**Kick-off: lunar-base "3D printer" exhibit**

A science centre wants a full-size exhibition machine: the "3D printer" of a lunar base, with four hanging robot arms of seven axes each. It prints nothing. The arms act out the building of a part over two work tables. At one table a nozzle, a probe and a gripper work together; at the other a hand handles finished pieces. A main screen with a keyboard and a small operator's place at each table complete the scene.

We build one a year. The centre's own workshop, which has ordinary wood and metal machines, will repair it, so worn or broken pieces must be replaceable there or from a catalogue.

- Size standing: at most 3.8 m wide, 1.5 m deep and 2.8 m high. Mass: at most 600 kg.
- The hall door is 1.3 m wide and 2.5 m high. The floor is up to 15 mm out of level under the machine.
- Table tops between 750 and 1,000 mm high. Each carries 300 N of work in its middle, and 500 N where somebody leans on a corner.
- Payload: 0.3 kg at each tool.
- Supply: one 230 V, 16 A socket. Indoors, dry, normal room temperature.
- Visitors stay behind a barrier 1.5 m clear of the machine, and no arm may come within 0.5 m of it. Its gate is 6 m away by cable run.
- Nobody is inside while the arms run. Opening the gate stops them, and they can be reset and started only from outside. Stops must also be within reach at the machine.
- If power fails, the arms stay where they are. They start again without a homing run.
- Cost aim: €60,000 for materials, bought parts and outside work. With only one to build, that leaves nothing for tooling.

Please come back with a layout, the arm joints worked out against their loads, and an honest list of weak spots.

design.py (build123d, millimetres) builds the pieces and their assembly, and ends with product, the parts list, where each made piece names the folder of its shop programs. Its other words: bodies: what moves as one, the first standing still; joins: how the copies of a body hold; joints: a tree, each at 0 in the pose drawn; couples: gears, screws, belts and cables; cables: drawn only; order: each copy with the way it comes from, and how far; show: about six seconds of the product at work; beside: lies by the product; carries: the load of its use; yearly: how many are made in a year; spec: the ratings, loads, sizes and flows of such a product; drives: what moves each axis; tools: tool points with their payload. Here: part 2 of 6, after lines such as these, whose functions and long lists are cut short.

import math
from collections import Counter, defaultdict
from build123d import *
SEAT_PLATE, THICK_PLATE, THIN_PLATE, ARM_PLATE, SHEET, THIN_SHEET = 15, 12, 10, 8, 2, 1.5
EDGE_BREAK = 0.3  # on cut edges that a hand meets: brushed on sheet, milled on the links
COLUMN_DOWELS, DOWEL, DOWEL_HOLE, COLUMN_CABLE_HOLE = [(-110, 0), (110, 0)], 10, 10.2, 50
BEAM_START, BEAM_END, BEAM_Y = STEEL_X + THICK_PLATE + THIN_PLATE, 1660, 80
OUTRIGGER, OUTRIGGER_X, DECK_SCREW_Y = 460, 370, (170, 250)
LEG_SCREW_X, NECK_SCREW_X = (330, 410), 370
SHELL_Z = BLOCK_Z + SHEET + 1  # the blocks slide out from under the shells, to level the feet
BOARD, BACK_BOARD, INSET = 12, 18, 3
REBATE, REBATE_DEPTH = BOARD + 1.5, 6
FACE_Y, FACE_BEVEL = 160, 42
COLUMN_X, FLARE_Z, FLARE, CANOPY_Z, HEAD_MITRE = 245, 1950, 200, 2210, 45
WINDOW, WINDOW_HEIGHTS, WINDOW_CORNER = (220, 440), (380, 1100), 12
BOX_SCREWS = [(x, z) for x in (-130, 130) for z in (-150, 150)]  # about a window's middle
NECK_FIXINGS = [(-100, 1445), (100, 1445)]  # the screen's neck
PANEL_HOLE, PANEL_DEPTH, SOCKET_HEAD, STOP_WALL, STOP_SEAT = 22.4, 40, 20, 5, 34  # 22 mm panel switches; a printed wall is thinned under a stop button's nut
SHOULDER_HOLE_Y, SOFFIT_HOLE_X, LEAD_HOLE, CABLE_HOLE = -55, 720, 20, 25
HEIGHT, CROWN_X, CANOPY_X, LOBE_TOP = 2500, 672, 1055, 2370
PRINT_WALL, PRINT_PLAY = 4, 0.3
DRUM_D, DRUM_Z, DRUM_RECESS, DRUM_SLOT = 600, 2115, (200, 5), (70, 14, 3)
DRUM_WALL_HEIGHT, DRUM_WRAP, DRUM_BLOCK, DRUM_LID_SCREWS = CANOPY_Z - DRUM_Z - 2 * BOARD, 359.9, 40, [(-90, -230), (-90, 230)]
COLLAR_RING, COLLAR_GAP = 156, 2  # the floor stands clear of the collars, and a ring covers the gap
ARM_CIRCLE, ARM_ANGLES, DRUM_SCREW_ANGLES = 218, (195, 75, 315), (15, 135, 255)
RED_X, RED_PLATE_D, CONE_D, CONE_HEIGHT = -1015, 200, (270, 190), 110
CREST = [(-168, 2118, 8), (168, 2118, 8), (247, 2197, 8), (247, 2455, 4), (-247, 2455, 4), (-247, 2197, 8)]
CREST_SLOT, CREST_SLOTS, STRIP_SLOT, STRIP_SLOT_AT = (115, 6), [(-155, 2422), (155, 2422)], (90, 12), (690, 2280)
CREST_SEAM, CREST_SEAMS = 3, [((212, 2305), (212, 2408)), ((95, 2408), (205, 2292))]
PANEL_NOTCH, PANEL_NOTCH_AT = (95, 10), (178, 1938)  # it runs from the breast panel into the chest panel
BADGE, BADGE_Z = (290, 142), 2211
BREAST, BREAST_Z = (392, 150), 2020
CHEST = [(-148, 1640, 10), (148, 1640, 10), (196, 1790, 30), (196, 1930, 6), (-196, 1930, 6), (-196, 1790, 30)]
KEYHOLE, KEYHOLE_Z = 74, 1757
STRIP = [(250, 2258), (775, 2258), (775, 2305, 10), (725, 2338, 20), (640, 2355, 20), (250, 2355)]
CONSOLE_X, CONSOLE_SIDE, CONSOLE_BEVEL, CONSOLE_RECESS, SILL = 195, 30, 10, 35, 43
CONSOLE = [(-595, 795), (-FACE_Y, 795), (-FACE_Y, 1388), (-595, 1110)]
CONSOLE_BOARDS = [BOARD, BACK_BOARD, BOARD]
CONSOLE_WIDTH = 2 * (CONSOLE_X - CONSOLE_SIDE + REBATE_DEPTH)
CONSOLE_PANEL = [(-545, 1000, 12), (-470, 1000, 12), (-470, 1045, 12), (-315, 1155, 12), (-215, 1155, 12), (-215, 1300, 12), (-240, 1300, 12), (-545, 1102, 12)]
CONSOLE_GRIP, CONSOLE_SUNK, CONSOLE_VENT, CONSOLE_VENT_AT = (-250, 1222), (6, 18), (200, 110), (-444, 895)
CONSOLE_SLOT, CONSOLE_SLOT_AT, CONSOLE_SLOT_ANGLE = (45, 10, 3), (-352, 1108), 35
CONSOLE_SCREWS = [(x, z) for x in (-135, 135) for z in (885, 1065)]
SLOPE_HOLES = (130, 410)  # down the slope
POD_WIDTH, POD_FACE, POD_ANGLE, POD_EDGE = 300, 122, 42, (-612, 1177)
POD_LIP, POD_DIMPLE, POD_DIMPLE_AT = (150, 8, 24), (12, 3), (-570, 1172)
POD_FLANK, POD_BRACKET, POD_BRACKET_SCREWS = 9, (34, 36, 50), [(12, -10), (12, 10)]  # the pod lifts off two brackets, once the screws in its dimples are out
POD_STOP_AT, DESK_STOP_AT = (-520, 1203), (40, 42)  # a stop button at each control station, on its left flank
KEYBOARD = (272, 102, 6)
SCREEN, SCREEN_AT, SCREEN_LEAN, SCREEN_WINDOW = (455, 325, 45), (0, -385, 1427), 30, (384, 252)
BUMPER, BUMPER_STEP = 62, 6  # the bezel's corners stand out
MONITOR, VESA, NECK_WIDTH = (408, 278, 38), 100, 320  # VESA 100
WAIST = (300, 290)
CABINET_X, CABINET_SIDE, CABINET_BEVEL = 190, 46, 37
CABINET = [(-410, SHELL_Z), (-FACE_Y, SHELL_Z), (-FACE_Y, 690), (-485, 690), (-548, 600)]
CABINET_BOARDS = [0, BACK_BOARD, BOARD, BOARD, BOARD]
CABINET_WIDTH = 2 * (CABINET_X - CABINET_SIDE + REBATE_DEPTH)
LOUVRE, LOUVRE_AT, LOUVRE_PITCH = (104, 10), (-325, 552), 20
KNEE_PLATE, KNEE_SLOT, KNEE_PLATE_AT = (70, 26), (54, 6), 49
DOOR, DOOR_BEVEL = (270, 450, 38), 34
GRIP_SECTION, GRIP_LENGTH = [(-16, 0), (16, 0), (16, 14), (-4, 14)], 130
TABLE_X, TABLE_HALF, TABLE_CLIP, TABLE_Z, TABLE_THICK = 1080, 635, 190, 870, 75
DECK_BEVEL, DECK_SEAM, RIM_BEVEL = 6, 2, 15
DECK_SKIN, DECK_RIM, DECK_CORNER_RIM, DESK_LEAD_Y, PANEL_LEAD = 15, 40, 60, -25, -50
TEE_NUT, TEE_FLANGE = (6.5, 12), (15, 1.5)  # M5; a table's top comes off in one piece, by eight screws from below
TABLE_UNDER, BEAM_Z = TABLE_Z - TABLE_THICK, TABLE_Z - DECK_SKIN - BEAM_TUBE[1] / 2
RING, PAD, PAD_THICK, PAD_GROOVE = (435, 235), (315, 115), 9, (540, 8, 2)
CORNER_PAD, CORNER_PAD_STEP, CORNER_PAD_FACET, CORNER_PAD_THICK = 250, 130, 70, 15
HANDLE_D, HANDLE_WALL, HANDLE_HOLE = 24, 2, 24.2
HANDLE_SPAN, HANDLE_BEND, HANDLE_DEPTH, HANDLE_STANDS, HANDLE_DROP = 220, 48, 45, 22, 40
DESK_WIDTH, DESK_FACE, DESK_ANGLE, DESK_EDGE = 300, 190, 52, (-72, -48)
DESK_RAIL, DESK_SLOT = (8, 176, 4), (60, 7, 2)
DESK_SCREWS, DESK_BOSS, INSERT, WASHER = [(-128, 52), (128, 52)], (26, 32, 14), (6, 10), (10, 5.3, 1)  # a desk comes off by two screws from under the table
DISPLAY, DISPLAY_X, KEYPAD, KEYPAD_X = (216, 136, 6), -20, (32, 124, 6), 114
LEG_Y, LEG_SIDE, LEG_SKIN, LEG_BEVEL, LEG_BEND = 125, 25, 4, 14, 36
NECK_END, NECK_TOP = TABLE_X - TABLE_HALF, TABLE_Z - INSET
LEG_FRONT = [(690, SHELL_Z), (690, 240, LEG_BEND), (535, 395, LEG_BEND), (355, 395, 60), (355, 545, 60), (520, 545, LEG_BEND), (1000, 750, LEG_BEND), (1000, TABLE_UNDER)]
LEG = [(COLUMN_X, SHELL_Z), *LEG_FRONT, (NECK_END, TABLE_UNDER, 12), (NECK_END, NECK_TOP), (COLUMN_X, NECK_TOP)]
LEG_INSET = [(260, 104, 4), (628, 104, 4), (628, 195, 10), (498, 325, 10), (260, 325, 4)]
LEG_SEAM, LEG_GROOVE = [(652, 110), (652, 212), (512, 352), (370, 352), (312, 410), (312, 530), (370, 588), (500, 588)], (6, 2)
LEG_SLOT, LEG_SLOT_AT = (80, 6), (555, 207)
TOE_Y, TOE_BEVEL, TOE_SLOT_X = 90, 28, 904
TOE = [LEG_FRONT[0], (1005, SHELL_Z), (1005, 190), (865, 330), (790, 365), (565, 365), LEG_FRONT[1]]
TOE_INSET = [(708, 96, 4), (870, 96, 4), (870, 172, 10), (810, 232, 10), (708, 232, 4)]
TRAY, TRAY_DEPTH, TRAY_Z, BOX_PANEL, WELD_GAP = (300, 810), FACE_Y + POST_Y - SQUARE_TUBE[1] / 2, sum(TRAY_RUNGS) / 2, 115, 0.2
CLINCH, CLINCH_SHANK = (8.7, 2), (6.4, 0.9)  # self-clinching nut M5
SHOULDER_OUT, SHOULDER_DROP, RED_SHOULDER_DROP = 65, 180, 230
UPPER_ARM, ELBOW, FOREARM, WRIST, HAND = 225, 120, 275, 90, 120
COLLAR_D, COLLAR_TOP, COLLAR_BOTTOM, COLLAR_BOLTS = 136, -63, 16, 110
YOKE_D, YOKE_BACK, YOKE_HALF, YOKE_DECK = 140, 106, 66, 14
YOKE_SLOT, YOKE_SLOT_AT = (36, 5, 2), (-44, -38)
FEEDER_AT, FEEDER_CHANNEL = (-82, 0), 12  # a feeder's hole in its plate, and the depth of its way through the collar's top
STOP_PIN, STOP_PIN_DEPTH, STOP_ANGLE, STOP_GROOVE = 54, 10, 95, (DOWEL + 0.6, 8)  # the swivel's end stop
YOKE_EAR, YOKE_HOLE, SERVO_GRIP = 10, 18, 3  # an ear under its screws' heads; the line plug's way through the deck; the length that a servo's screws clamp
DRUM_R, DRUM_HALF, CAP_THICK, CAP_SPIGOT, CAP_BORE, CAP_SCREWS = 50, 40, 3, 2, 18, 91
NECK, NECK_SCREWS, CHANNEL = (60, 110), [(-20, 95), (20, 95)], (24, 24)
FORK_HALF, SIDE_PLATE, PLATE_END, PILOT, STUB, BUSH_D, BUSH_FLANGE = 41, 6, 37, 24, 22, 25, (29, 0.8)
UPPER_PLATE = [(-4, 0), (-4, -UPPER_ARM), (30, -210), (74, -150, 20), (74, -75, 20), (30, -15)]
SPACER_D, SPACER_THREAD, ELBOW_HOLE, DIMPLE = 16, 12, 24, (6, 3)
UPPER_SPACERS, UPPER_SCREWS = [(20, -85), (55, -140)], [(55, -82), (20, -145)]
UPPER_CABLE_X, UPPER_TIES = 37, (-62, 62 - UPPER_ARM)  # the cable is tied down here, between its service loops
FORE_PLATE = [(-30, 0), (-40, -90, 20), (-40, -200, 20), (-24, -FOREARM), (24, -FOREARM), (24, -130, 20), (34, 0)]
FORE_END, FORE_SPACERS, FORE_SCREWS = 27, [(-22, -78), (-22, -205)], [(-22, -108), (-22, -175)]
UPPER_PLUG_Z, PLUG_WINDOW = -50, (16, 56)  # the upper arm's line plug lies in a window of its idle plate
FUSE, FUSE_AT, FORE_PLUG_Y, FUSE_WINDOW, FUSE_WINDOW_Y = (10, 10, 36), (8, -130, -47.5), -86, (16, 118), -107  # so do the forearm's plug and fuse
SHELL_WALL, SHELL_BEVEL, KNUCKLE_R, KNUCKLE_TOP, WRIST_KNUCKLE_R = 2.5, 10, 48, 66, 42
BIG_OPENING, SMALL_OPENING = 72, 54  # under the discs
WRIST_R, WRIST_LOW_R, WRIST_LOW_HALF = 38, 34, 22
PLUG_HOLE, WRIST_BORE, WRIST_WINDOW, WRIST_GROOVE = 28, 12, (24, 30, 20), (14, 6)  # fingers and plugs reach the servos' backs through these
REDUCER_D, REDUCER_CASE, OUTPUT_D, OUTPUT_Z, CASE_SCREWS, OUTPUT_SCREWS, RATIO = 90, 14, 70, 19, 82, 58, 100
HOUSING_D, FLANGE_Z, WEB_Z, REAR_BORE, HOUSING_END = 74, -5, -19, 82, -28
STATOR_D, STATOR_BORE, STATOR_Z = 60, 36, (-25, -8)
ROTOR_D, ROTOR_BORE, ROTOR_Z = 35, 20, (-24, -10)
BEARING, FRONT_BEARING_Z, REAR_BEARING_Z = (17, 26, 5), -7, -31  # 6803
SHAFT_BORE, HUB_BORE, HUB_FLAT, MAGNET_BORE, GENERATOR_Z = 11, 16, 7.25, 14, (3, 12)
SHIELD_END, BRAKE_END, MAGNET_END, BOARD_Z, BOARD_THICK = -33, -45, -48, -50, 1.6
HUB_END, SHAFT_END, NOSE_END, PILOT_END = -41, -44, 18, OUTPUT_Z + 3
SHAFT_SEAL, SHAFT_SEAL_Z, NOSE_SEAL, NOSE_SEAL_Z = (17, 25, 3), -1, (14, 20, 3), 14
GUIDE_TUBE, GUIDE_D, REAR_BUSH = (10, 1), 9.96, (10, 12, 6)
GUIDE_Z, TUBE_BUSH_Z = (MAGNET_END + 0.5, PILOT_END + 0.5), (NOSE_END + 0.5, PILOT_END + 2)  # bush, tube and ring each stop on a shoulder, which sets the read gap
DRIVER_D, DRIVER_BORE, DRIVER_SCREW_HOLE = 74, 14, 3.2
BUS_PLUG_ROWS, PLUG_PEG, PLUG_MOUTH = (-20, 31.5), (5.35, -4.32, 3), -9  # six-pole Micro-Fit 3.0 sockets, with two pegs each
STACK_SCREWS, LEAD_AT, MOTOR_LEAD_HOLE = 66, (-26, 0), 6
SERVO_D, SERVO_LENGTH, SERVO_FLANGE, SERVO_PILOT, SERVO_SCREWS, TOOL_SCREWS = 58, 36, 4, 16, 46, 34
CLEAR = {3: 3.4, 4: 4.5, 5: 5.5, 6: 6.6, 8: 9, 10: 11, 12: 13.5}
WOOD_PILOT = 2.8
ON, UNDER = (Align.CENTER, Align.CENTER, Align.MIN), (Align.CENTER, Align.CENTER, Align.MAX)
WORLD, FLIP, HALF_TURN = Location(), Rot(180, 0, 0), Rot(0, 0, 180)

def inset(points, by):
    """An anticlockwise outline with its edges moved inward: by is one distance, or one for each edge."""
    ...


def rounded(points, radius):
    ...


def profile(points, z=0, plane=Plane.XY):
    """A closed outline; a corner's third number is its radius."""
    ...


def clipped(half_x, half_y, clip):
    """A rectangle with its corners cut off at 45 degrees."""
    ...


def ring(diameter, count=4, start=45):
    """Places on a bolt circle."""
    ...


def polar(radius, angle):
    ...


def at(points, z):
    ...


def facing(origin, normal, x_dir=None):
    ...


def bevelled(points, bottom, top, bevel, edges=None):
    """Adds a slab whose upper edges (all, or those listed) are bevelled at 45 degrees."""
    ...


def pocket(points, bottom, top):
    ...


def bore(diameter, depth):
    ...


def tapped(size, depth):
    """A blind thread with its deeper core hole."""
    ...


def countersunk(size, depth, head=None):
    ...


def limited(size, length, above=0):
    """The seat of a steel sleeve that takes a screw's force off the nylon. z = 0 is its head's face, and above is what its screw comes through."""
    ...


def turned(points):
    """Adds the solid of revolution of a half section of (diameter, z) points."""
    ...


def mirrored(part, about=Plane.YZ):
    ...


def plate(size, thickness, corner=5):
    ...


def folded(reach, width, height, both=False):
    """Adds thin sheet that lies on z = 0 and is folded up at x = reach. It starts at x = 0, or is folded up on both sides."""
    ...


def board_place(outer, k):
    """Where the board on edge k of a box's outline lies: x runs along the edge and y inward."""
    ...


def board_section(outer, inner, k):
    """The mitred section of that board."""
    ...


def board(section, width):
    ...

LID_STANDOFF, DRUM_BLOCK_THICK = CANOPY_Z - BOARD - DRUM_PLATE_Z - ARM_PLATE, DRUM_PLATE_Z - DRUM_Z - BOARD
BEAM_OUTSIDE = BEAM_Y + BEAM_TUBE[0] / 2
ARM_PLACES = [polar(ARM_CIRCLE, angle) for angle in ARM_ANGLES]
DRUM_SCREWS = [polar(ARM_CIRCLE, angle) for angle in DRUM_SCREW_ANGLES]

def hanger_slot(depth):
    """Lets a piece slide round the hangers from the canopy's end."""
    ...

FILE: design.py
def lobe_body(wall):
    """The round end of the canopy about the table's axis, from its underside."""
    radius, height, flat = FACE_Y - wall, LOBE_TOP - CANOPY_Z - wall, FACE_Y - FACE_BEVEL - wall * 0.4
    half = [(0, wall), (flat, wall), (radius, wall + radius - flat), (radius, height - radius + flat, 40), (flat, height, 40), (0, height)]
    with BuildPart() as body:
        revolve(profile(half, plane=Plane.YZ), Axis.Z, -180)
        extrude(body.faces().filter_by(Axis.X).group_by(Axis.X)[0], TABLE_X - CANOPY_X, dir=(-1, 0, 0))
    return body.part


def make_lobe():
    with BuildPart() as lobe:
        add(lobe_body(0))
        add(lobe_body(PRINT_WALL), mode=Mode.SUBTRACT)
        with BuildSketch(Plane.YZ.offset(CANOPY_X - TABLE_X)):  # glue lands against the canopy's faces
            with Locations(*((side * (FACE_Y - 22), (LOBE_TOP - CANOPY_Z) / 2) for side in (-1, 1))):
                Rectangle(40, 64)
        extrude(amount=PRINT_WALL)
        hanger_slot(PRINT_WALL)
    return lobe.part


def make_drum():
    """The drum's floor."""
    with BuildPart() as drum:
        Cylinder(DRUM_D / 2, BOARD, align=ON)
        chamfer(drum.edges().sort_by(Axis.Z)[0], 8)
        with at(ARM_PLACES, BOARD):
            bore(COLLAR_D + 2 * COLLAR_GAP, BOARD)
        with Locations(Plane.YX):
            bore(*DRUM_RECESS)
        with BuildSketch():
            with PolarLocations(ARM_CIRCLE - 55, 3, DRUM_SCREW_ANGLES[0]):
                SlotOverall(*DRUM_SLOT[:2])
        extrude(amount=DRUM_SLOT[2], mode=Mode.SUBTRACT)
        with Locations(*(facing((x, y, 0), (0, 0, -1)) for x, y in DRUM_SCREWS)):
            countersunk(5, BOARD)
    return drum.part


def make_drum_wall():
    """A strip of bending plywood; its ends meet on +x."""
    outside, inside = DRUM_D / 2, DRUM_D / 2 - BOARD
    with BuildPart() as wall:
        revolve(profile([(inside, 0), (outside, 0), (outside, DRUM_WALL_HEIGHT), (inside, DRUM_WALL_HEIGHT)], plane=Plane.XZ), Axis.Z, DRUM_WRAP)
    return wall.part


def make_drum_block():
    with BuildPart() as block:
        Box(DRUM_BLOCK, DRUM_BLOCK, DRUM_BLOCK_THICK, align=ON)
        Hole(CLEAR[5] / 2)
    return block.part


def make_collar_ring():
    return annulus(COLLAR_RING, COLLAR_D + 1, (0, INSET))


def make_drum_lid():
    with BuildPart() as lid:
        Cylinder(DRUM_D / 2, BOARD, align=ON)
        chamfer(lid.edges().sort_by(Axis.Z)[-1], 9)
        hanger_slot(BOARD)
        with at(DRUM_LID_SCREWS, BOARD):
            countersunk(5, BOARD)
    return lid.part


def make_cone():
    top, bottom = CONE_D
    with BuildPart() as cone:
        turned([(COLLAR_D + 1, -CONE_HEIGHT), (bottom, -CONE_HEIGHT), (bottom + 14, 10 - CONE_HEIGHT), (bottom + 6, 18 - CONE_HEIGHT), (top, -22), (top, 0),
                (top - 60, 0), (top - 60, -PRINT_WALL), (top - 8, -PRINT_WALL), (top - 8, -20), (bottom - 4, 16 - CONE_HEIGHT),
                (bottom - 4, PRINT_WALL - CONE_HEIGHT), (COLLAR_D + 1, PRINT_WALL - CONE_HEIGHT)])
    return cone.part


def flat_inset(points, slot=None, slots=()):
    with BuildPart() as panel:
        extrude(profile(points), INSET, dir=(0, 0, 1))
        if slot:
            with BuildSketch():
                with Locations(*slots):
                    SlotOverall(*slot)
            extrude(amount=INSET, mode=Mode.SUBTRACT)
    return panel.part


def flat_plate(size, corner=5):
    with BuildPart() as panel:
        plate(size, INSET, corner)
    return panel.part


def make_crest():
    with BuildPart() as crest:
        add(flat_inset(CREST, CREST_SLOT, CREST_SLOTS))
        with BuildSketch():
            for start, end in CREST_SEAMS:
                SlotCenterPoint((Vector(start) + Vector(end)) / 2, end, CREST_SEAM)
            mirror(about=Plane.YZ)
        extrude(amount=INSET, mode=Mode.SUBTRACT)
    return crest.part


def make_badge():
    return flat_plate(BADGE)


def panel_notches(z):
    with BuildSketch() as notches:
        with Locations((-PANEL_NOTCH_AT[0], z), (PANEL_NOTCH_AT[0], z)):
            SlotOverall(*PANEL_NOTCH, rotation=90)
    extrude(notches.sketch, INSET, mode=Mode.SUBTRACT)


def make_breast_panel():
    with BuildPart() as panel:
        plate(BREAST, INSET, 22)
        panel_notches(PANEL_NOTCH_AT[1] - BREAST_Z)
    return panel.part


def make_chest_panel():
    with BuildPart() as panel:
        extrude(profile(CHEST), INSET)
        with BuildSketch():
            with Locations((0, KEYHOLE_Z - 100)):
                SlotCenterToCenter(200, KEYHOLE, rotation=90)
        extrude(amount=INSET, mode=Mode.SUBTRACT)
        panel_notches(PANEL_NOTCH_AT[1])
    return panel.part


def make_canopy_strip():
    return flat_inset(STRIP, STRIP_SLOT, [STRIP_SLOT_AT])


# ======================================================================== Console and cabinet

CONSOLE_INSIDE = inset(CONSOLE, [*CONSOLE_BOARDS, 0])
CONSOLE_FRONT, CONSOLE_BEHIND = (inset(CONSOLE, [*CONSOLE_BOARDS, CONSOLE_RECESS + t]) for t in (0, BOARD))
CONSOLE_SECTIONS = [*(board_section(CONSOLE, CONSOLE_INSIDE, k) for k in range(3)), board_section(CONSOLE_FRONT, CONSOLE_BEHIND, 3)]
TOP_BLUNT = CONSOLE_SECTIONS[2][3][0] / 3  # the top's mitre ends a third of the board thick, under the screen's neck
CONSOLE_SECTIONS[2] = [(TOP_BLUNT, 0), *CONSOLE_SECTIONS[2][1:], (TOP_BLUNT, BOARD / 3)]
CABINET_SECTIONS = [board_section(CABINET, inset(CABINET, CABINET_BOARDS), k) for k in range(len(CABINET))]
POD_PLANE = facing((0, *(a + b for a, b in zip(POD_EDGE, polar(POD_FACE / 2, POD_ANGLE)))), (0, *polar(1, POD_ANGLE + 90)), (1, 0, 0))
POD_STOP, DESK_STOP = (facing((-width / 2, *spot), (-1, 0, 0)) for width, spot in ((POD_WIDTH, POD_STOP_AT), (DESK_WIDTH, DESK_STOP_AT)))
SCREEN_PLANE = facing(SCREEN_AT, (0, *polar(1, 180 - SCREEN_LEAN)), (1, 0, 0))
POD_SCREWS = [facing((side * POD_WIDTH / 2, *POD_DIMPLE_AT), (side, 0, 0)) for side in (1, -1)]
DIMPLE_ALONG, DIMPLE_INWARD, _ = Plane(board_place(CONSOLE, 2)).to_local_coords(Vector(POD_DIMPLE_AT))  # down the console's slope, and into it
BRACKET_X = POD_WIDTH / 2 - POD_FLANK - POD_BRACKET[0]


def on_slope(y):
    """The point of the console's sloping top at y."""
    (y1, z1), (y0, z0) = CONSOLE[2:]
    return y, z0 + (y - y0) * (z1 - z0) / (y1 - y0)


def make_console_side():
    land = REBATE_DEPTH - CONSOLE_SIDE
    with BuildPart() as side:
        bevelled(CONSOLE, land, 0, CONSOLE_BEVEL, (0, 2, 3))
        extrude(profile(inset(CONSOLE_BEHIND, REBATE - BOARD), -CONSOLE_SIDE), REBATE_DEPTH)
        pocket(CONSOLE_PANEL, -CONSOLE_SUNK[0], 0)
        with BuildSketch():
            with Locations(CONSOLE_GRIP):
                SlotOverall(110, 44, rotation=90)
        extrude(amount=-CONSOLE_SUNK[1], mode=Mode.SUBTRACT)
        with BuildSketch():
            with Locations(CONSOLE_SLOT_AT):
                SlotOverall(*CONSOLE_SLOT[:2], rotation=CONSOLE_SLOT_ANGLE)
        extrude(amount=-CONSOLE_SLOT[2], mode=Mode.SUBTRACT)
    return side.part


def make_console_side_left():
    return mirrored(make_console_side())


def back_board(section, width, window_at, cable_holes=()):
    """The board by which a box is screwed to the column."""
    with BuildPart() as back:
        board(section, width)
        with Locations(*(facing((window_at + z, 0, x), (0, -1, 0)) for x, z in BOX_SCREWS)):
            bore(WOOD_PILOT, 15)
        for height in cable_holes:
            with Locations(facing((height, 0, 0), (0, -1, 0))):
                bore(CABLE_HOLE, BACK_BOARD)
    return back.part


def plain_board(section, width):
    with BuildPart() as plain:
        board(section, width)
    return plain.part


def make_console_floor():
    return plain_board(CONSOLE_SECTIONS[0], CONSOLE_WIDTH)


def make_console_back():
    return back_board(CONSOLE_SECTIONS[1], CONSOLE_WIDTH, WINDOW_HEIGHTS[1] - CONSOLE[1][1], [TRAY_Z - CONSOLE[1][1]])


def make_console_top():
    with BuildPart() as top:
        board(CONSOLE_SECTIONS[2], CONSOLE_WIDTH)
        with Locations(*(facing((x, 0, 0), (0, -1, 0)) for x in SLOPE_HOLES)):
            bore(CABLE_HOLE, BOARD)
        with Locations(*(facing((DIMPLE_ALONG + y, 0, side * (BRACKET_X + x)), (0, -1, 0)) for x, y in POD_BRACKET_SCREWS for side in (-1, 1))):
            bore(WOOD_PILOT, BOARD)
    return top.part


def make_console_front():
    with BuildPart() as front:
        board(CONSOLE_SECTIONS[3], CONSOLE_WIDTH)
        with Locations(*(facing((CONSOLE_FRONT[3][1] - z, 0, x), (0, -1, 0)) for x, z in CONSOLE_SCREWS)):
            bore(WOOD_PILOT, BOARD)
    return front.part


def make_console_sill():
    with BuildPart() as sill:
        Box(CONSOLE_RECESS, SILL, CONSOLE_WIDTH)
    return sill.part


def make_console_vent():
    with BuildPart() as vent:
        plate(CONSOLE_VENT, INSET, 10)
        with Locations((0, 0, INSET)), Locations((52, 20)), HexLocations(6.5, 6, 4):
            bore(7, INSET)
    return vent.part


def make_console_catch():
    with BuildPart() as catch:
        extrude(profile([(-62, 0, 4), (62, 0, 4), (82, 32, 3), (-82, 32, 3)]), 16)
        chamfer(catch.faces().sort_by(Axis.Z)[-1].edges(), 2)
    return catch.part


def make_console_tab():
    with BuildPart() as tab:
        Box(30, 18, 44, align=UNDER)
        chamfer(tab.edges().group_by(Axis.Z)[0], 3)
    return tab.part


def stop_seat(seat):
    with Locations(seat):
        bore(PANEL_HOLE, BOARD)
        with Locations((0, 0, -STOP_WALL)):
            bore(STOP_SEAT, BOARD)


def make_keyboard_pod():
    crest = tuple(a + b for a, b in zip(POD_EDGE, polar(POD_FACE, POD_ANGLE)))
    side = [CONSOLE[3], on_slope(-430), (-470, crest[1]), crest, POD_EDGE, (POD_EDGE[0], 1132)]
    with BuildPart() as pod:
        extrude(profile(side, plane=Plane.YZ), POD_WIDTH / 2, both=True)
        chamfer(pod.faces().filter_by(Axis.X).edges(), 5)
        extrude(profile(inset(side, [-1, 6, 6, 10, 6, 6]), plane=Plane.YZ), POD_WIDTH / 2 - POD_FLANK, both=True, mode=Mode.SUBTRACT)
        with Locations(POD_PLANE):
            Box(KEYBOARD[0] + 1, KEYBOARD[1] + 1, KEYBOARD[2], align=UNDER, mode=Mode.SUBTRACT)
            bore(LEAD_HOLE, 12)
        with Locations((0, POD_EDGE[0], POD_EDGE[1] - 8)):
            Box(*POD_LIP, align=(Align.CENTER, Align.MAX, Align.MAX))
        chamfer(pod.faces().sort_by(Axis.Y)[0].edges(), 3)
        with Locations(*POD_SCREWS):
            bore(*POD_DIMPLE)
            bore(CLEAR[5], POD_FLANK)
        stop_seat(POD_STOP)
    return pod.part


def make_pod_bracket():
    """Its flange lies against the pod's flank."""
    with BuildPart() as bracket:
        folded(*POD_BRACKET)
        with at(POD_BRACKET_SCREWS, THIN_SHEET):
            bore(CLEAR[4] + 0.5, THIN_SHEET)
        with Locations(facing((POD_BRACKET[0], 0, -DIMPLE_INWARD), (1, 0, 0))):
            bore(CLINCH_SHANK[0], THIN_SHEET)
    return bracket.part


def make_bezel():
    x, y, run = SCREEN[0] / 2, SCREEN[1] / 2, BUMPER + 2 * BUMPER_STEP
    corner = [(x - BUMPER_STEP, y - run), (x, y - BUMPER), (x, y - 18), (x - 18, y), (x - BUMPER, y), (x - run, y - BUMPER_STEP)]
    upper = [*corner, *((-across, up) for across, up in corner[::-1])]
    with BuildPart() as bezel:
        bevelled(rounded([*upper, *((-across, -up) for across, up in upper)], 16), -SCREEN[2], 0, 8)
        with BuildSketch(Plane.XY.offset(-SCREEN[2])):
            RectangleRounded(MONITOR[0] + 8, MONITOR[1] + 8, 12)
        extrude(amount=MONITOR[2], mode=Mode.SUBTRACT)
        with BuildSketch():
            RectangleRounded(*SCREEN_WINDOW, 8)
        extrude(amount=-SCREEN[2], mode=Mode.SUBTRACT)
    return bezel.part


def make_screen_neck():
    low, high = (tuple((SCREEN_PLANE * Pos(0, up, -SCREEN[2])).position)[1:] for up in (-75, 105))
    side = [on_slope(-330), CONSOLE[2], (-FACE_Y, high[1]), high, low]
    with BuildPart() as neck:
        extrude(profile(side, plane=Plane.YZ), NECK_WIDTH / 2, both=True)
        chamfer(neck.faces().sort_by(Axis.Z)[-1].edges().filter_by(Axis.Y), 5)
        extrude(profile(inset(side, [-1, -1, 6, 6, 6]), plane=Plane.YZ), NECK_WIDTH / 2 - 8, both=True, mode=Mode.SUBTRACT)
        rail = high[1] - NECK_FIXINGS[0][1] + 8
        with Locations((0, -FACE_Y, high[1] - 1)):  # the rail by which it is screwed to the column
            Box(NECK_WIDTH - 14, 6, rail, align=(Align.CENTER, Align.MAX, Align.MAX))
        with Locations(*(facing((x, -FACE_Y, z), (0, 1, 0)) for x, z in NECK_FIXINGS)):
            Cylinder(6, 18, align=UNDER)
            bore(WOOD_PILOT, 15)
        with Locations(SCREEN_PLANE * Pos(0, 0, -SCREEN[2])):
            bore(30, 6)
            with GridLocations(VESA, VESA, 2, 2):
                bore(CLEAR[4], 6)
    return neck.part


def make_waist():
    outline = clipped(WAIST[0] / 2, WAIST[1] / 2, 25)
    with BuildPart() as waist:
        extrude(profile(outline), CONSOLE[0][1] - CABINET[2][1])
        pocket(inset(outline, PRINT_WALL), 0, CONSOLE[0][1] - CABINET[2][1])
    return waist.part


def make_cabinet_side():
    with BuildPart() as side:
        bevelled(CABINET, REBATE_DEPTH - CABINET_SIDE, 0, CABINET_BEVEL, (3, 4))
        extrude(profile(inset(CABINET, [t and t + REBATE - BOARD for t in CABINET_BOARDS]), -CABINET_SIDE), REBATE_DEPTH)
        pocket(rounded(inset(CABINET, [30, 40, 35, 50, 50]), 15), -CABINET_SIDE, -BOARD)
        with BuildSketch():
            with Locations(LOUVRE_AT), GridLocations(0, LOUVRE_PITCH, 1, 6):
                SlotOverall(*LOUVRE)
        extrude(amount=-BOARD, mode=Mode.SUBTRACT)
    return side.part


def make_cabinet_side_left():
    return mirrored(make_cabinet_side())


def make_cabinet_back():
    return back_board(CABINET_SECTIONS[1], CABINET_WIDTH, WINDOW_HEIGHTS[0] - SHELL_Z)


def make_cabinet_top():
    return plain_board(CABINET_SECTIONS[2], CABINET_WIDTH)


def make_cabinet_knee():
    return plain_board(CABINET_SECTIONS[3], CABINET_WIDTH)


def make_cabinet_front():
    return plain_board(CABINET_SECTIONS[4], CABINET_WIDTH)


def make_knee_inset():
    return flat_plate((CABINET_WIDTH - 16, 84))


def make_knee_plate():
    with BuildPart() as cover:
        plate(KNEE_PLATE, INSET)
        with BuildSketch():
            SlotOverall(*KNEE_SLOT)
        extrude(amount=INSET, mode=Mode.SUBTRACT)
    return cover.part


def make_door():
    with BuildPart() as door:
        bevelled(clipped(DOOR[0] / 2, DOOR[1] / 2, 42), 0, DOOR[2], DOOR_BEVEL)
    return door.part


def make_door_inset():
    return flat_inset([(-60, -62, 8), (60, -62, 8), (82, -30, 8), (82, 62, 4), (-82, 62, 4), (-82, -30, 8)])


def make_door_grip():
    with BuildPart() as grip:
        board(GRIP_SECTION, GRIP_LENGTH)
    return grip.part


def make_slot_inset():
    return flat_plate((96, 28), 8)


# ======================================================================== Legs and tables

LEG_WIDTH = 2 * (LEG_Y - LEG_SIDE + REBATE_DEPTH)
RIM_END, RIM_GAP, RIM_CORNER = TABLE_HALF - TABLE_CLIP, BEAM_OUTSIDE + 4, round(TABLE_CLIP * math.sqrt(2), 1)  # the beams come in through the gap
NECK_BOARD_SCREWS = [(NECK_SCREW_X, -BEAM_Y), (NECK_SCREW_X, BEAM_Y)]
DECK = [(-TABLE_HALF, -DECK_SEAM / 2), (-TABLE_HALF, -RIM_END), (-RIM_END, -TABLE_HALF), (RIM_END, -TABLE_HALF), (TABLE_HALF, -RIM_END), (TABLE_HALF, -DECK_SEAM / 2)]
CLIP_FROM_CENTRE = (2 * TABLE_HALF - TABLE_CLIP) / math.sqrt(2)
DECK_SCREWS = [(x, -y) for x in (-OUTRIGGER_X, OUTRIGGER_X) for y in DECK_SCREW_Y]
DESK_PLANE = facing((0, *(a + b for a, b in zip(DESK_EDGE, polar(DESK_FACE / 2, DESK_ANGLE)))), (0, *polar(1, DESK_ANGLE + 90)), (1, 0, 0))
SKIN_EDGES = range(1, len(LEG_FRONT))


def leg_inside(by):
    return inset(LEG, [by * (k in SKIN_EDGES) for k in range(len(LEG))])


def make_leg_side():
    spigot = leg_inside(LEG_SKIN + 0.5)
    with BuildPart() as side:
        bevelled(LEG, REBATE_DEPTH - LEG_SIDE, 0, LEG_BEVEL, SKIN_EDGES)
        extrude(profile(spigot, -LEG_SIDE), REBATE_DEPTH)
        with BuildSketch():
            for start, end in zip(LEG_SEAM, LEG_SEAM[1:]):
                SlotCenterPoint((Vector(start) + Vector(end)) / 2, end, LEG_GROOVE[0])
        extrude(amount=-LEG_GROOVE[1], mode=Mode.SUBTRACT)
        with at([(x, BEAM_Z) for x in LEG_SCREW_X], 0):
            countersunk(5, LEG_SIDE)
    return side.part


def make_leg_side_left():
    return mirrored(make_leg_side())


def make_leg_skin():
    with BuildPart() as skin:
        extrude(profile([*LEG_FRONT, *leg_inside(LEG_SKIN)[len(LEG_FRONT):0:-1]]), LEG_WIDTH / 2, both=True)
    return skin.part


def make_neck_board():
    """It unscrews, over the table's bolts."""
    with BuildPart() as neck:
        with Locations((COLUMN_X, 0)):
            Box(NECK_END - COLUMN_X, 2 * (LEG_Y - LEG_SIDE), BOARD, align=(Align.MIN, Align.CENTER, Align.MAX))
        with at(NECK_BOARD_SCREWS, 0):
            countersunk(5, BOARD)
    return neck.part


def make_leg_inset():
    with BuildPart() as panel:
        extrude(profile(LEG_INSET), INSET)
        with BuildSketch():
            with Locations((315, 170)), GridLocations(0, 14, 1, 5):
                SlotOverall(56, 6)
            with Locations(LEG_SLOT_AT):
                SlotOverall(*LEG_SLOT)
        extrude(amount=INSET, mode=Mode.SUBTRACT)
    return panel.part


def make_toe():
    with BuildPart() as toe:
        bevelled(TOE, -TOE_Y, 0, TOE_BEVEL, (1, 2, 3, 4))
        pocket(rounded([(715, 110), (965, 110), (965, 180), (845, 300), (780, 330), (715, 330)], 15), -TOE_Y, -BOARD)
    return toe.part


def make_toe_left():
    return mirrored(make_toe())


def make_toe_inset():
    return flat_inset(TOE_INSET)


def corner_place(angle):
    """The middle of a table's clipped corner, x pointing outward."""
    return Rot(0, 0, angle) * Pos(CLIP_FROM_CENTRE, 0, -HANDLE_DROP)


def make_deck():
    """Half a table, drawn as its front half."""
    with BuildPart() as deck:
        bevelled(DECK, -DECK_SKIN, 0, DECK_BEVEL, range(5))
        with at(DECK_SCREWS, 0):
            bore(TEE_NUT[0], DECK_SKIN)
            bore(TEE_FLANGE[0] + 1, TEE_FLANGE[1])
    return deck.part


def make_desk_deck():
    with BuildPart() as deck:
        add(make_deck())
        with Locations((0, -TABLE_HALF)), at(DESK_SCREWS, 0):
            bore(TEE_NUT[0], DECK_SKIN)
    return deck.part


def rim_section(width):
    """(y, z) from the table's edge inward, and down from the deck's underside."""
    height = TABLE_THICK - DECK_SKIN
    return [(0, 0), (0, RIM_BEVEL - height), (RIM_BEVEL, -height), (width, -height), (width, 0)]


def rim(start, end):
    """A strip along x under the table's edge, mitred where it meets a corner."""
    with BuildPart() as strip:
        extrude(profile(rim_section(DECK_RIM), start, Plane.YZ), end - start)
        extrude(profile([(-RIM_END, 0), (RIM_END, 0), (0, RIM_END)]), -TABLE_THICK, mode=Mode.INTERSECT)
    return strip.part


def make_rim():
    return rim(-RIM_END, RIM_END)


def make_rim_stub():
    return rim(RIM_GAP, RIM_END)


def make_rim_stub_left():
    return rim(-RIM_END, -RIM_GAP)


def make_rim_corner():
    with BuildPart() as corner:
        extrude(profile(rim_section(DECK_CORNER_RIM), plane=Plane.YZ), RIM_CORNER / 2, both=True)
        with Locations(*(facing((side * HANDLE_SPAN / 2, 0, DECK_SKIN - HANDLE_DROP), (0, -1, 0)) for side in (-1, 1))):
            bore(HANDLE_HOLE, HANDLE_DEPTH)
    return corner.part


def make_corner_pad():
    edge, clip = TABLE_HALF - 6, TABLE_HALF - TABLE_CLIP - 3
    half = [(CORNER_PAD, CORNER_PAD_STEP - edge), (CORNER_PAD, CORNER_PAD_FACET - edge), (CORNER_PAD + CORNER_PAD_FACET, -edge), (clip, -edge)]
    outline = [*half, *((-y, -x) for x, y in half[::-1])]
    with BuildPart() as pad:
        bevelled(outline, 0, CORNER_PAD_THICK, CORNER_PAD_THICK - 3)
    return pad.part


def make_pad_ring():
    return flat_inset(clipped(RING[0], RING[0], RING[1]))


def make_pad():
    with BuildPart() as pad:
        bevelled(clipped(PAD[0], PAD[0], PAD[1]), 0, PAD_THICK, 5)
        with BuildSketch(Plane.XY.offset(PAD_THICK)):
            with GridLocations(0, 180, 1, 3):
                SlotOverall(*PAD_GROOVE[:2])
        extrude(amount=-PAD_GROOVE[2], mode=Mode.SUBTRACT)
    return pad.part


def make_handle():
    half = HANDLE_SPAN / 2
    with BuildPart() as handle:
        with BuildLine() as path:
            FilletPolyline((-HANDLE_DEPTH, -half), (HANDLE_STANDS, -half), (HANDLE_STANDS + half, 0), (HANDLE_STANDS, half), (-HANDLE_DEPTH, half), radius=HANDLE_BEND)
        with BuildSketch(Plane((-HANDLE_DEPTH, -half, 0), z_dir=(1, 0, 0))):
            Circle(HANDLE_D / 2)
            Circle(HANDLE_D / 2 - HANDLE_WALL, mode=Mode.SUBTRACT)
        sweep(path=path.line)
    return handle.part

def make_desk():
    """A table's console; the origin is on the table's front edge."""
    crest = tuple(a + b for a, b in zip(DESK_EDGE, polar(DESK_FACE, DESK_ANGLE)))
    side = [(-55, -70), (0, -70), (0, 0), (80, 0), (80, crest[1] - 14), crest, DESK_EDGE]
    with BuildPart() as desk:
        extrude(profile(side, plane=Plane.YZ), DESK_WIDTH / 2, both=True)
        chamfer(desk.faces().filter_by(Axis.X).edges().filter_by(lambda edge: edge.center().Z > 1 or edge.center().Y < -1), 6)
        extrude(profile(inset(side, [6, 4, -1, 6, 6, 10, 6]), plane=Plane.YZ), DESK_WIDTH / 2 - 9, both=True, mode=Mode.SUBTRACT)
        with at([(x + math.copysign(3, x), y + 7) for x, y in DESK_SCREWS], 0):  # they grow out of the flanks and the back
            Box(*DESK_BOSS, align=ON)
        with Locations(FLIP), at(flipped(DESK_SCREWS), 0):
            bore(INSERT[0], INSERT[1] + 2)
        for x, size, hole in ((DISPLAY_X, DISPLAY, PLUG_HOLE), (KEYPAD_X, KEYPAD, LEAD_HOLE)):
            with Locations(DESK_PLANE * Pos(x, 0)):
                Box(size[0] + 1, size[1] + 1, size[2], align=UNDER, mode=Mode.SUBTRACT)
                with Locations((0, PANEL_LEAD)):
                    bore(hole, 12)
        with Locations((DISPLAY_X, DESK_LEAD_Y, -60)):
            bore(PLUG_HOLE, 12)
        with Locations(DESK_PLANE), GridLocations(DESK_WIDTH - 22, 0, 2, 1):
            Box(*DESK_RAIL, align=ON)
        with BuildSketch(Plane(DESK_PLANE)):
            with Locations((0, DESK_FACE / 2 - 13)):
                SlotOverall(*DESK_SLOT[:2])
        extrude(amount=-DESK_SLOT[2], mode=Mode.SUBTRACT)
        stop_seat(DESK_STOP)
    return desk.part


# ======================================================================== Joint drive

DRIVE_Z = FORK_HALF - OUTPUT_Z  # where a drive's mounting face lies in its drum
DRUM_BACK = CAP_THICK - DRUM_HALF
SEAT_D, WEB_BORE, BEARING_SHOULDER = REDUCER_D + 0.05, HOUSING_D + 0.4, 23
STACK_HOLES = ring(STACK_SCREWS, 3, 0)
CAP_HOLES = ring(CAP_SCREWS, 3, 0)
# The bearings' inner rings are pressed onto the bare shaft. Everything after that slides into place and is bonded, so no force passes through the balls.
BEARING_SEAT, BEARING_BORE, HUB_SEAT, GLUE = BEARING[0] + 0.01, BEARING[1] + 0.02, HUB_BORE - 0.03, 0.06
SHAFT_FLAT = HUB_FLAT - 0.08  # it drives the wave generator and the brake's disc
END_FLOAT = 0.2  # room behind the rear bearing, so that the shield never loads the pair
GUIDE_BORE, OUTPUT_BORE = GUIDE_TUBE[0] - 2 * GUIDE_TUBE[1], NOSE_SEAL[1]
SHAFT_ABUTMENT, ROTOR_COLLAR, SEAL_BOSS = 19, 23, 31
SEAL_TRACK = (SHAFT_SEAL[0] - 0.05, SHAFT_SEAL_Z - 0.5, GENERATOR_Z[0] - 0.5)  # the front bearing slides over it; a cone leads the seal's lip onto it
BRAKE_SEAT, GENERATOR_SEAT = (HUB_SEAT, HUB_END, SHIELD_END - 1), (HUB_SEAT, *GENERATOR_Z)
SHAFT_SEATS = [BRAKE_SEAT, (BEARING_SEAT, SHIELD_END - 1, REAR_BEARING_Z + BEARING[2]), (BEARING_SEAT, FRONT_BEARING_Z, SEAL_TRACK[1]), SEAL_TRACK,
               GENERATOR_SEAT, (NOSE_SEAL[0], GENERATOR_Z[1], NOSE_END)]


def make_motor_housing():
    bearing_end, seal_end = FRONT_BEARING_Z + BEARING[2], SHAFT_SEAL_Z + SHAFT_SEAL[2]
    seal_seat = [(BEARING_SHOULDER, SHAFT_SEAL_Z), (SHAFT_SEAL[1], SHAFT_SEAL_Z), (SHAFT_SEAL[1], seal_end - 0.5), (SHAFT_SEAL[1] + 0.5, seal_end),
                 (SEAL_BOSS - 1, seal_end), (SEAL_BOSS, seal_end - 0.5), (SEAL_BOSS, 0)]
    with BuildPart() as housing:
        turned([*seal_seat, (REDUCER_D - 1, 0), (REDUCER_D, -0.5), (REDUCER_D, FLANGE_Z + 0.5), (REDUCER_D - 1, FLANGE_Z), (HOUSING_D, FLANGE_Z),
                (HOUSING_D, HOUSING_END + 0.5), (HOUSING_D - 1, HOUSING_END), (STATOR_D + 1, HOUSING_END), (STATOR_D + GLUE, HOUSING_END + 0.5),
                (STATOR_D + GLUE, STATOR_Z[1]), (STATOR_D - 4, STATOR_Z[1]), (STATOR_D - 4, FRONT_BEARING_Z), (BEARING[1] + 0.6, FRONT_BEARING_Z),
                (BEARING_BORE, FRONT_BEARING_Z + 0.3), (BEARING_BORE, bearing_end), (BEARING_SHOULDER, bearing_end)])
        with at(ring(CASE_SCREWS), 0):
            bore(CLEAR[4], -FLANGE_Z)
        with Locations(*(facing((x, y, HOUSING_END), (0, 0, -1)) for x, y in STACK_HOLES)):
            tapped(3, 8.5)
    return housing.part


def make_end_shield():
    spigot = REAR_BEARING_Z + BEARING[2]
    with BuildPart() as shield:
        turned([(BEARING_SHOULDER, SHIELD_END), (HOUSING_D - 1, SHIELD_END), (HOUSING_D, SHIELD_END + 0.5), (HOUSING_D, HOUSING_END), (STATOR_D + 0.02, HOUSING_END),
                (STATOR_D + 0.02, spigot - 0.5), (STATOR_D - 1, spigot), (BEARING[1] + 0.6, spigot), (BEARING_BORE, spigot - 0.3),
                (BEARING_BORE, REAR_BEARING_Z - END_FLOAT), (BEARING_SHOULDER, REAR_BEARING_Z - END_FLOAT)])
        with at(STACK_HOLES, HOUSING_END):
            bore(CLEAR[3], HOUSING_END - SHIELD_END)
        with at([LEAD_AT], spigot):
            bore(MOTOR_LEAD_HOLE, spigot - SHIELD_END)
    return shield.part


def rotor_shaft(stock=0):
    """stock is what the lathe leaves for the grinder, over the nominal sizes of the diameters that fit."""
    (_, bush, depth), collar = REAR_BUSH, ROTOR_Z[1] + 2
    brake, rear, front, track, generator, nose = ((round(d) + stock if stock else d, start, end) for d, start, end in SHAFT_SEATS)
    spans = [(MAGNET_BORE - GLUE, SHAFT_END, HUB_END), brake, rear, (SHAFT_ABUTMENT, rear[2], ROTOR_Z[0]), (ROTOR_BORE - GLUE, *ROTOR_Z), (ROTOR_COLLAR, ROTOR_Z[1], collar),
             (SHAFT_ABUTMENT, collar, FRONT_BEARING_Z), front, (*track[:2], track[2] - stock / 2), (generator[0], generator[1] - stock / 2, generator[2]), nose]
    outline = dict.fromkeys((d, z) for d, *ends in spans for z in ends)
    with BuildPart() as shaft:
        turned([(SHAFT_BORE, SHAFT_END + depth), (bush, SHAFT_END + depth), (bush, SHAFT_END + 0.3), (bush + 0.6, SHAFT_END), *outline, (SHAFT_BORE, NOSE_END)])
        for z, lead in ((SHAFT_END, 0.4), (GENERATOR_Z[1], 0.4 + stock / 2), (NOSE_END, 0.6 + stock / 2)):
            chamfer(shaft.edges().filter_by(GeomType.CIRCLE).filter_by_position(Axis.Z, z - 0.01, z + 0.01).sort_by(SortBy.RADIUS)[-1], lead)
    return shaft.part


def make_rotor_shaft():
    with BuildPart() as shaft:
        add(rotor_shaft())
        for _, start, end in (BRAKE_SEAT, GENERATOR_SEAT):
            with Locations((SHAFT_FLAT, 0, start)):
                Box(HUB_BORE, HUB_BORE, end - start, align=(Align.MIN, Align.CENTER, Align.MIN), mode=Mode.SUBTRACT)
    return shaft.part


def make_cable_tube():
    """It brings the output's angle back to the encoder, and in a swivel keeps the arm's cable off the fast rotor shaft."""
    return annulus(GUIDE_D, GUIDE_BORE, GUIDE_Z)


def make_tube_bush():
    """Its flange stops on the output's pilot, and the tube on its inner shoulder. Both bonds cure in place, with the rear bush centring the tube."""
    outside, inside, (low, high) = OUTPUT_BORE - GLUE, GUIDE_TUBE[0], TUBE_BUSH_Z
    with BuildPart() as bush:
        turned([(inside + 0.6, low), (outside - 0.8, low), (outside, low + 0.4), (outside, PILOT_END), (PILOT - 1, PILOT_END), (PILOT - 1, high), (GUIDE_BORE + 2, high),
                (GUIDE_BORE, high - 1), (GUIDE_BORE, GUIDE_Z[1]), (inside, GUIDE_Z[1]), (inside, low + 0.3)])
    return bush.part


def make_driver_board():
    with BuildPart() as card:
        Cylinder(DRIVER_D / 2, BOARD_THICK, align=ON)
        with Locations((0, 0, BOARD_THICK)):
            bore(DRIVER_BORE, BOARD_THICK)
        with at(STACK_HOLES, BOARD_THICK):
            bore(DRIVER_SCREW_HOLE, BOARD_THICK)
        with at([LEAD_AT], BOARD_THICK):
            bore(MOTOR_LEAD_HOLE, BOARD_THICK)
        with at([(side * PLUG_PEG[0], row + PLUG_PEG[1]) for row in BUS_PLUG_ROWS for side in (-1, 1)], BOARD_THICK):
            bore(PLUG_PEG[2], BOARD_THICK)
    return card.part


# ======================================================================== Arms

PLATE_TOP = FORK_HALF + SIDE_PLATE
SHELL_GRIP = 3  # plastic under a shell screw's head


def make_collar():
    with BuildPart() as collar:
        turned([(SEAT_D + 1, COLLAR_BOTTOM), (COLLAR_D - 12, COLLAR_BOTTOM), (COLLAR_D - 8, COLLAR_BOTTOM - 2), (COLLAR_D - 8, COLLAR_BOTTOM - 6),
                (COLLAR_D, COLLAR_BOTTOM - 10), (COLLAR_D, COLLAR_TOP + 1), (COLLAR_D - 2, COLLAR_TOP), (REAR_BORE + 1, COLLAR_TOP), (REAR_BORE, COLLAR_TOP + 0.5),
                (REAR_BORE, WEB_Z), (WEB_BORE, WEB_Z), (WEB_BORE, FLANGE_Z), (SEAT_D, FLANGE_Z), (SEAT_D, COLLAR_BOTTOM - 0.5)])
        with at(ring(CASE_SCREWS), FLANGE_Z):
            tapped(4, 8)
        with Locations(*(facing((x, y, COLLAR_TOP), (0, 0, -1)) for x, y in ring(COLLAR_BOLTS))):
            tapped(8, 15)
        with Locations((0, 0, COLLAR_TOP)):
            Box(CHANNEL[0], COLLAR_D, FEEDER_CHANNEL, align=(Align.CENTER, Align.MIN, Align.MIN), mode=Mode.SUBTRACT)
        with at([(0, STOP_PIN)], COLLAR_BOTTOM):
            bore(DOWEL, STOP_PIN_DEPTH + 2)
    return collar.part


def yoke(drop, ledges):
    """The swivel's output, z up from its top face: a round hood whose ears hold the shoulder's neck."""
    lip, skirt, ear = 138 - drop, 95 - drop, 65 - drop
    near, far = -DRUM_HALF - PRINT_PLAY, PRINT_PLAY - DRUM_BACK
    with BuildPart() as hood:
        with BuildSketch():
            Circle(YOKE_D / 2)
            add(profile([(0, -YOKE_HALF), (YOKE_BACK, -YOKE_HALF, 16), (YOKE_BACK, YOKE_HALF, 16), (0, YOKE_HALF)]))
        extrude(amount=ear)
        side = [(-YOKE_D, 0), (-YOKE_D, lip), (8, lip, 12), (34, ear, 8), (92, ear, 8), (YOKE_BACK + 1, skirt), (YOKE_BACK + 1, 0)]
        extrude(profile(side, plane=Plane.XZ), YOKE_D, both=True, mode=Mode.INTERSECT)
        chamfer(hood.faces().sort_by(Axis.Z)[-1].edges(), 3)
        with BuildSketch(Plane.XY.offset(-YOKE_DECK)):
            Circle(YOKE_D / 2 - 8)
            Rectangle(YOKE_D - 20, YOKE_D, align=(Align.MAX, Align.CENTER), mode=Mode.INTERSECT)
            add(profile([(0, near), (YOKE_BACK - 6, near), (YOKE_BACK - 6, far), (0, far)]))
        extrude(amount=ear, mode=Mode.SUBTRACT)
        with Locations((YOKE_BACK, (near + far) / 2, skirt)):
            Box(20, far - near, 40, align=UNDER, mode=Mode.SUBTRACT)
        for z in ledges:
            with Locations((YOKE_BACK, 0, -z)):
                Box(6, 2 * YOKE_HALF, 8, mode=Mode.SUBTRACT)
        bore(PILOT + 0.3, TUBE_BUSH_Z[1] - OUTPUT_Z + 0.5)
        bore(YOKE_HOLE, YOKE_DECK)
        with BuildSketch():
            with BuildLine():
                track = CenterArc((0, 0), STOP_PIN, 180 - STOP_ANGLE, 2 * STOP_ANGLE, mode=Mode.PRIVATE)
            SlotArc(track, STOP_GROOVE[0])
        extrude(amount=-STOP_GROOVE[1], mode=Mode.SUBTRACT)
        with BuildSketch(Plane.YZ.offset(YOKE_BACK)):
            with Locations(YOKE_SLOT_AT):
                SlotOverall(*YOKE_SLOT[:2], rotation=90)
        extrude(amount=-YOKE_SLOT[2], mode=Mode.SUBTRACT)
        with Locations(Pos(0, 0, -YOKE_DECK) * FLIP), at(ring(OUTPUT_SCREWS), 0):
            limited(5, YOKE_DECK)
        for side, inside in ((-1, DRUM_HALF), (1, -DRUM_BACK)):
            with Locations(*(facing((SHOULDER_OUT + x, side * (inside + YOKE_EAR), y - drop), (0, side, 0)) for x, y in NECK_SCREWS)):
                limited(6, YOKE_EAR, YOKE_HALF - inside - YOKE_EAR)
    return hood.part


def make_yoke():
    return yoke(SHOULDER_DROP, ())


def make_red_yoke():
    return yoke(RED_SHOULDER_DROP, (72,))


def drive_seat():
    """A drum's bores and threads for one joint drive and its cap."""
    with Locations((0, 0, DRUM_HALF)):
        bore(SEAT_D, DRUM_HALF - DRIVE_Z - FLANGE_Z)
        bore(WEB_BORE, 2 * DRUM_HALF)
        Cone(SEAT_D / 2, SEAT_D / 2 + 0.5, 0.5, align=UNDER, mode=Mode.SUBTRACT)
    with Locations((0, 0, DRIVE_Z + WEB_Z)):
        bore(REAR_BORE, 2 * DRUM_HALF)
    with at(ring(CASE_SCREWS), DRIVE_Z + FLANGE_Z):
        tapped(4, 8)
    with Locations(*(facing((x, y, DRUM_BACK), (0, 0, -1)) for x, y in CAP_HOLES)):
        tapped(3, 7)


def channel(start, end):
    """The cable's way along the back of a link."""
    with BuildSketch(Plane.XY.offset(DRUM_BACK)) as way:
        with Locations((0, (start + end) / 2)):
            Rectangle(CHANNEL[0], abs(end - start))
    extrude(way.sketch, CHANNEL[1], mode=Mode.SUBTRACT)


def make_shoulder():
    with BuildPart() as shoulder:
        with BuildSketch(Plane.XY.offset(DRUM_BACK)) as outline:
            Circle(DRUM_R)
            RectangleRounded(*NECK, 4, align=(Align.CENTER, Align.MIN))
            fillet(outline.vertices().filter_by_position(Axis.Y, DRUM_R / 2, DRUM_R), 12)
        extrude(amount=DRUM_HALF - DRUM_BACK)
        chamfer(shoulder.edges().filter_by(Plane.XY), EDGE_BREAK)
        drive_seat()
        channel(0, NECK[1])
        with at(NECK_SCREWS, DRUM_HALF), Locations((0, 0, 0), Pos(0, 0, DRUM_BACK - DRUM_HALF) * Rot(180, 0, 0)):
            tapped(6, 12)
    return shoulder.part


def make_elbow():
    with BuildPart() as elbow:
        with BuildSketch(Plane.XY.offset(DRUM_BACK)):
            with Locations((0, -ELBOW / 2)):
                SlotCenterToCenter(ELBOW, 2 * DRUM_R, rotation=90)
                with GridLocations(62, 0, 2, 1):  # lightening holes
                    Circle(ELBOW_HOLE / 2, mode=Mode.SUBTRACT)
        extrude(amount=DRUM_HALF - DRUM_BACK)
        chamfer(elbow.edges().filter_by(Plane.XY), EDGE_BREAK)
        with Locations((0, 0), (0, -ELBOW)):
            drive_seat()
        channel(0, -ELBOW)
        chamfer(elbow.faces().sort_by(Axis.Z)[0].inner_wires().sort_by(SortBy.LENGTH)[-1].edges(), EDGE_BREAK)
        with Locations(*(facing((side * DRUM_R, -ELBOW / 2, 0), (side, 0, 0), (0, 1, 0)) for side in (-1, 1))), GridLocations(14, 22, 5, 2):
            bore(*DIMPLE)
            Cone(DIMPLE[0] / 2, DIMPLE[0] / 2 + EDGE_BREAK, EDGE_BREAK, align=UNDER, mode=Mode.SUBTRACT)
    return elbow.part


def make_drum_cap():
    """z = 0 lies on the drum's back; the stub carries the fork's idle plate."""
    end, journal = PLATE_TOP + DRUM_BACK, STUB - 0.2  # the bush closes by 0.08 when it is pressed in
    with BuildPart() as cap:
        turned([(CAP_BORE, 0), (REAR_BORE - 6, 0), (REAR_BORE - 6, -CAP_SPIGOT), (REAR_BORE - 1, -CAP_SPIGOT), (REAR_BORE - 0.05, 0.5 - CAP_SPIGOT), (REAR_BORE - 0.05, 0),
                (2 * DRUM_R, 0), (2 * DRUM_R, CAP_THICK - 0.5), (2 * DRUM_R - 1, CAP_THICK), (journal, CAP_THICK),
                (journal, end - 0.5), (journal - 1, end), (CAP_BORE + 2, end), (CAP_BORE, end - 1.5)])
        with at(CAP_HOLES, CAP_THICK):
            countersunk(3, CAP_THICK)
    return cap.part


def make_bush():
    """Its flange lies between the idle plate and the drum's cap, so it can't walk out."""
    top = SIDE_PLATE + BUSH_FLANGE[1]
    with BuildPart() as bush:
        turned([(STUB, 0), (BUSH_D - 0.9, 0), (BUSH_D + 0.08, 0.5), (BUSH_D + 0.08, SIDE_PLATE), (BUSH_FLANGE[0], SIDE_PLATE), (BUSH_FLANGE[0], top), (STUB + 0.8, top), (STUB, top - 0.4)])
    return bush.part


def side_plate(waist, length, low_end, pilots, circles, spacers, screws):
    """One of a fork's two plates, from its upper hinge down; pilots: the holes at both hinges; circles: (y, diameter, size) of the screws there."""
    with BuildPart() as side:
        with BuildSketch():
            add(profile(waist))
            Circle(PLATE_END)
            with Locations((0, -length)):
                Circle(low_end)
        extrude(amount=SIDE_PLATE)
        for y, pilot in zip((0, -length), pilots):
            with at([(0, y)], SIDE_PLATE):
                bore(pilot, SIDE_PLATE)
        for y, circle, size in circles:
            with Locations((0, y)), at(ring(circle), SIDE_PLATE):
                bore(CLEAR[size], SIDE_PLATE)
        with at(spacers, SIDE_PLATE):
            bore(CLEAR[5], SIDE_PLATE)
        with at(screws, SIDE_PLATE):
            bore(4, SIDE_PLATE)
    return side.part


def make_upper_plate():
    return side_plate(UPPER_PLATE, UPPER_ARM, PLATE_END, (PILOT, PILOT), [(y, OUTPUT_SCREWS, 5) for y in (0, -UPPER_ARM)], UPPER_SPACERS, UPPER_SCREWS)


def plate_window(size, place):
    with BuildSketch() as window:
        with Locations(place):
            RectangleRounded(*size, 5)
    extrude(window.sketch, SIDE_PLATE, mode=Mode.SUBTRACT)


def make_upper_idle_plate():
    with BuildPart() as side:
        add(side_plate(UPPER_PLATE, UPPER_ARM, PLATE_END, (BUSH_D, BUSH_D), [], UPPER_SPACERS, UPPER_SCREWS))
        with at([(UPPER_CABLE_X + x, y) for x in (-6, 6) for y in UPPER_TIES], SIDE_PLATE):
            bore(CLEAR[4], SIDE_PLATE)
        plate_window(PLUG_WINDOW, (UPPER_CABLE_X, -UPPER_ARM / 2))
    return side.part


def make_fore_plate():
    return side_plate(FORE_PLATE, FOREARM, FORE_END, (PILOT, SERVO_PILOT), [(0, OUTPUT_SCREWS, 5), (-FOREARM, TOOL_SCREWS, 4)], FORE_SPACERS, FORE_SCREWS)


def make_fore_idle_plate():
    with BuildPart() as side:
        add(side_plate(FORE_PLATE, FOREARM, FORE_END, (BUSH_D, BUSH_D), [], FORE_SPACERS, FORE_SCREWS))
        plate_window(FUSE_WINDOW, (FUSE_AT[0], FUSE_WINDOW_Y))
    return side.part


def make_spacer():
    with BuildPart() as spacer:
        Cylinder(SPACER_D / 2, 2 * FORK_HALF)
        chamfer(spacer.edges().filter_by(GeomType.CIRCLE), 0.5)
        with Locations((0, 0, FORK_HALF), Pos(0, 0, -FORK_HALF) * Rot(180, 0, 0)):
            tapped(5, SPACER_THREAD)
    return spacer.part


def arm_shell(outline, half, knuckles, rooms, screws, panel, ribs, lead_y=None):
    """Half of a link's armour, from the arm's middle plane out to one side.

    knuckles: (y, radius, height, opening) of each hinge's boss; rooms: what is cut away between the cheeks for the next link's swing;
    ribs: (x, y, length, slant) of the raised strips on its front and back."""
    floor = FORK_HALF + 0.5
    with BuildPart() as shell:
        bevelled(outline, 0, half, SHELL_BEVEL)
        for y, radius, top, _ in knuckles:
            with Locations((0, y, floor)):
                Cylinder(radius, top - floor - 3, align=ON)
            with Locations((0, y, top)):
                Cone(radius, radius - 3, 3, align=UNDER)
        for x, y, length, slant in ribs:
            with Locations(Location((x, y, 0), slant)):
                Box(8, length, half - 26, align=ON)
        pocket(panel, half - 1.2, half)
        cavity = inset(outline, SHELL_WALL)
        pocket(cavity, 0, half - SHELL_BEVEL - 1)
        loft([profile(cavity, half - SHELL_BEVEL - 1), profile(inset(cavity, SHELL_BEVEL - SHELL_WALL + 0.5), half - SHELL_WALL - 0.5)], ruled=True, mode=Mode.SUBTRACT)
        for y, radius, top, opening in knuckles:
            with Locations((0, y, top)):
                bore(opening, top)
            with Locations((0, y, top - 4)):
                bore(2 * (radius - SHELL_WALL), top - 4 - floor)
        for room in rooms:
            pocket(room, 0, floor)
        with at(screws, PLATE_TOP):
            Cylinder(7, half - PLATE_TOP - 1.5, align=ON)
        with at(screws, half):
            bore(CLEAR[4], half - PLATE_TOP)
            bore(9, half - PLATE_TOP - SHELL_GRIP)
        if lead_y:
            with Locations(facing((80, lead_y, 0), (1, 0, 0))):
                bore(12, 30)
    return shell.part


def below(y):
    return [(-150, y - 150), (150, y - 150), (150, y), (-150, y)]


BIG_KNUCKLE = (KNUCKLE_R, KNUCKLE_TOP, BIG_OPENING)
SHOULDER_ROOM = [(-100, -54), (0, -54), (54, -54), (54, 0), (76, 8), (76, 100), (-100, 100)]
ELBOW_ROOM = below(150 - DRUM_R - 4)[2:] + [(-150, -DRUM_R - 4), (150, -DRUM_R - 4)]


def upper_shell(outline, half, panel, ribs, swing):
    return arm_shell(outline, half, [(0, *BIG_KNUCKLE), (-UPPER_ARM, *BIG_KNUCKLE)], [SHOULDER_ROOM, below(swing - UPPER_ARM)], UPPER_SCREWS, panel, ribs)


def fore_shell(outline, half, panel, ribs, lead_y=None):
    knuckles = [(0, *BIG_KNUCKLE), (-FOREARM, WRIST_KNUCKLE_R, half + 2, SMALL_OPENING)]
    return arm_shell(outline, half, knuckles, [ELBOW_ROOM, below(WRIST_R + 4 - FOREARM)], FORE_SCREWS, panel, ribs, lead_y)
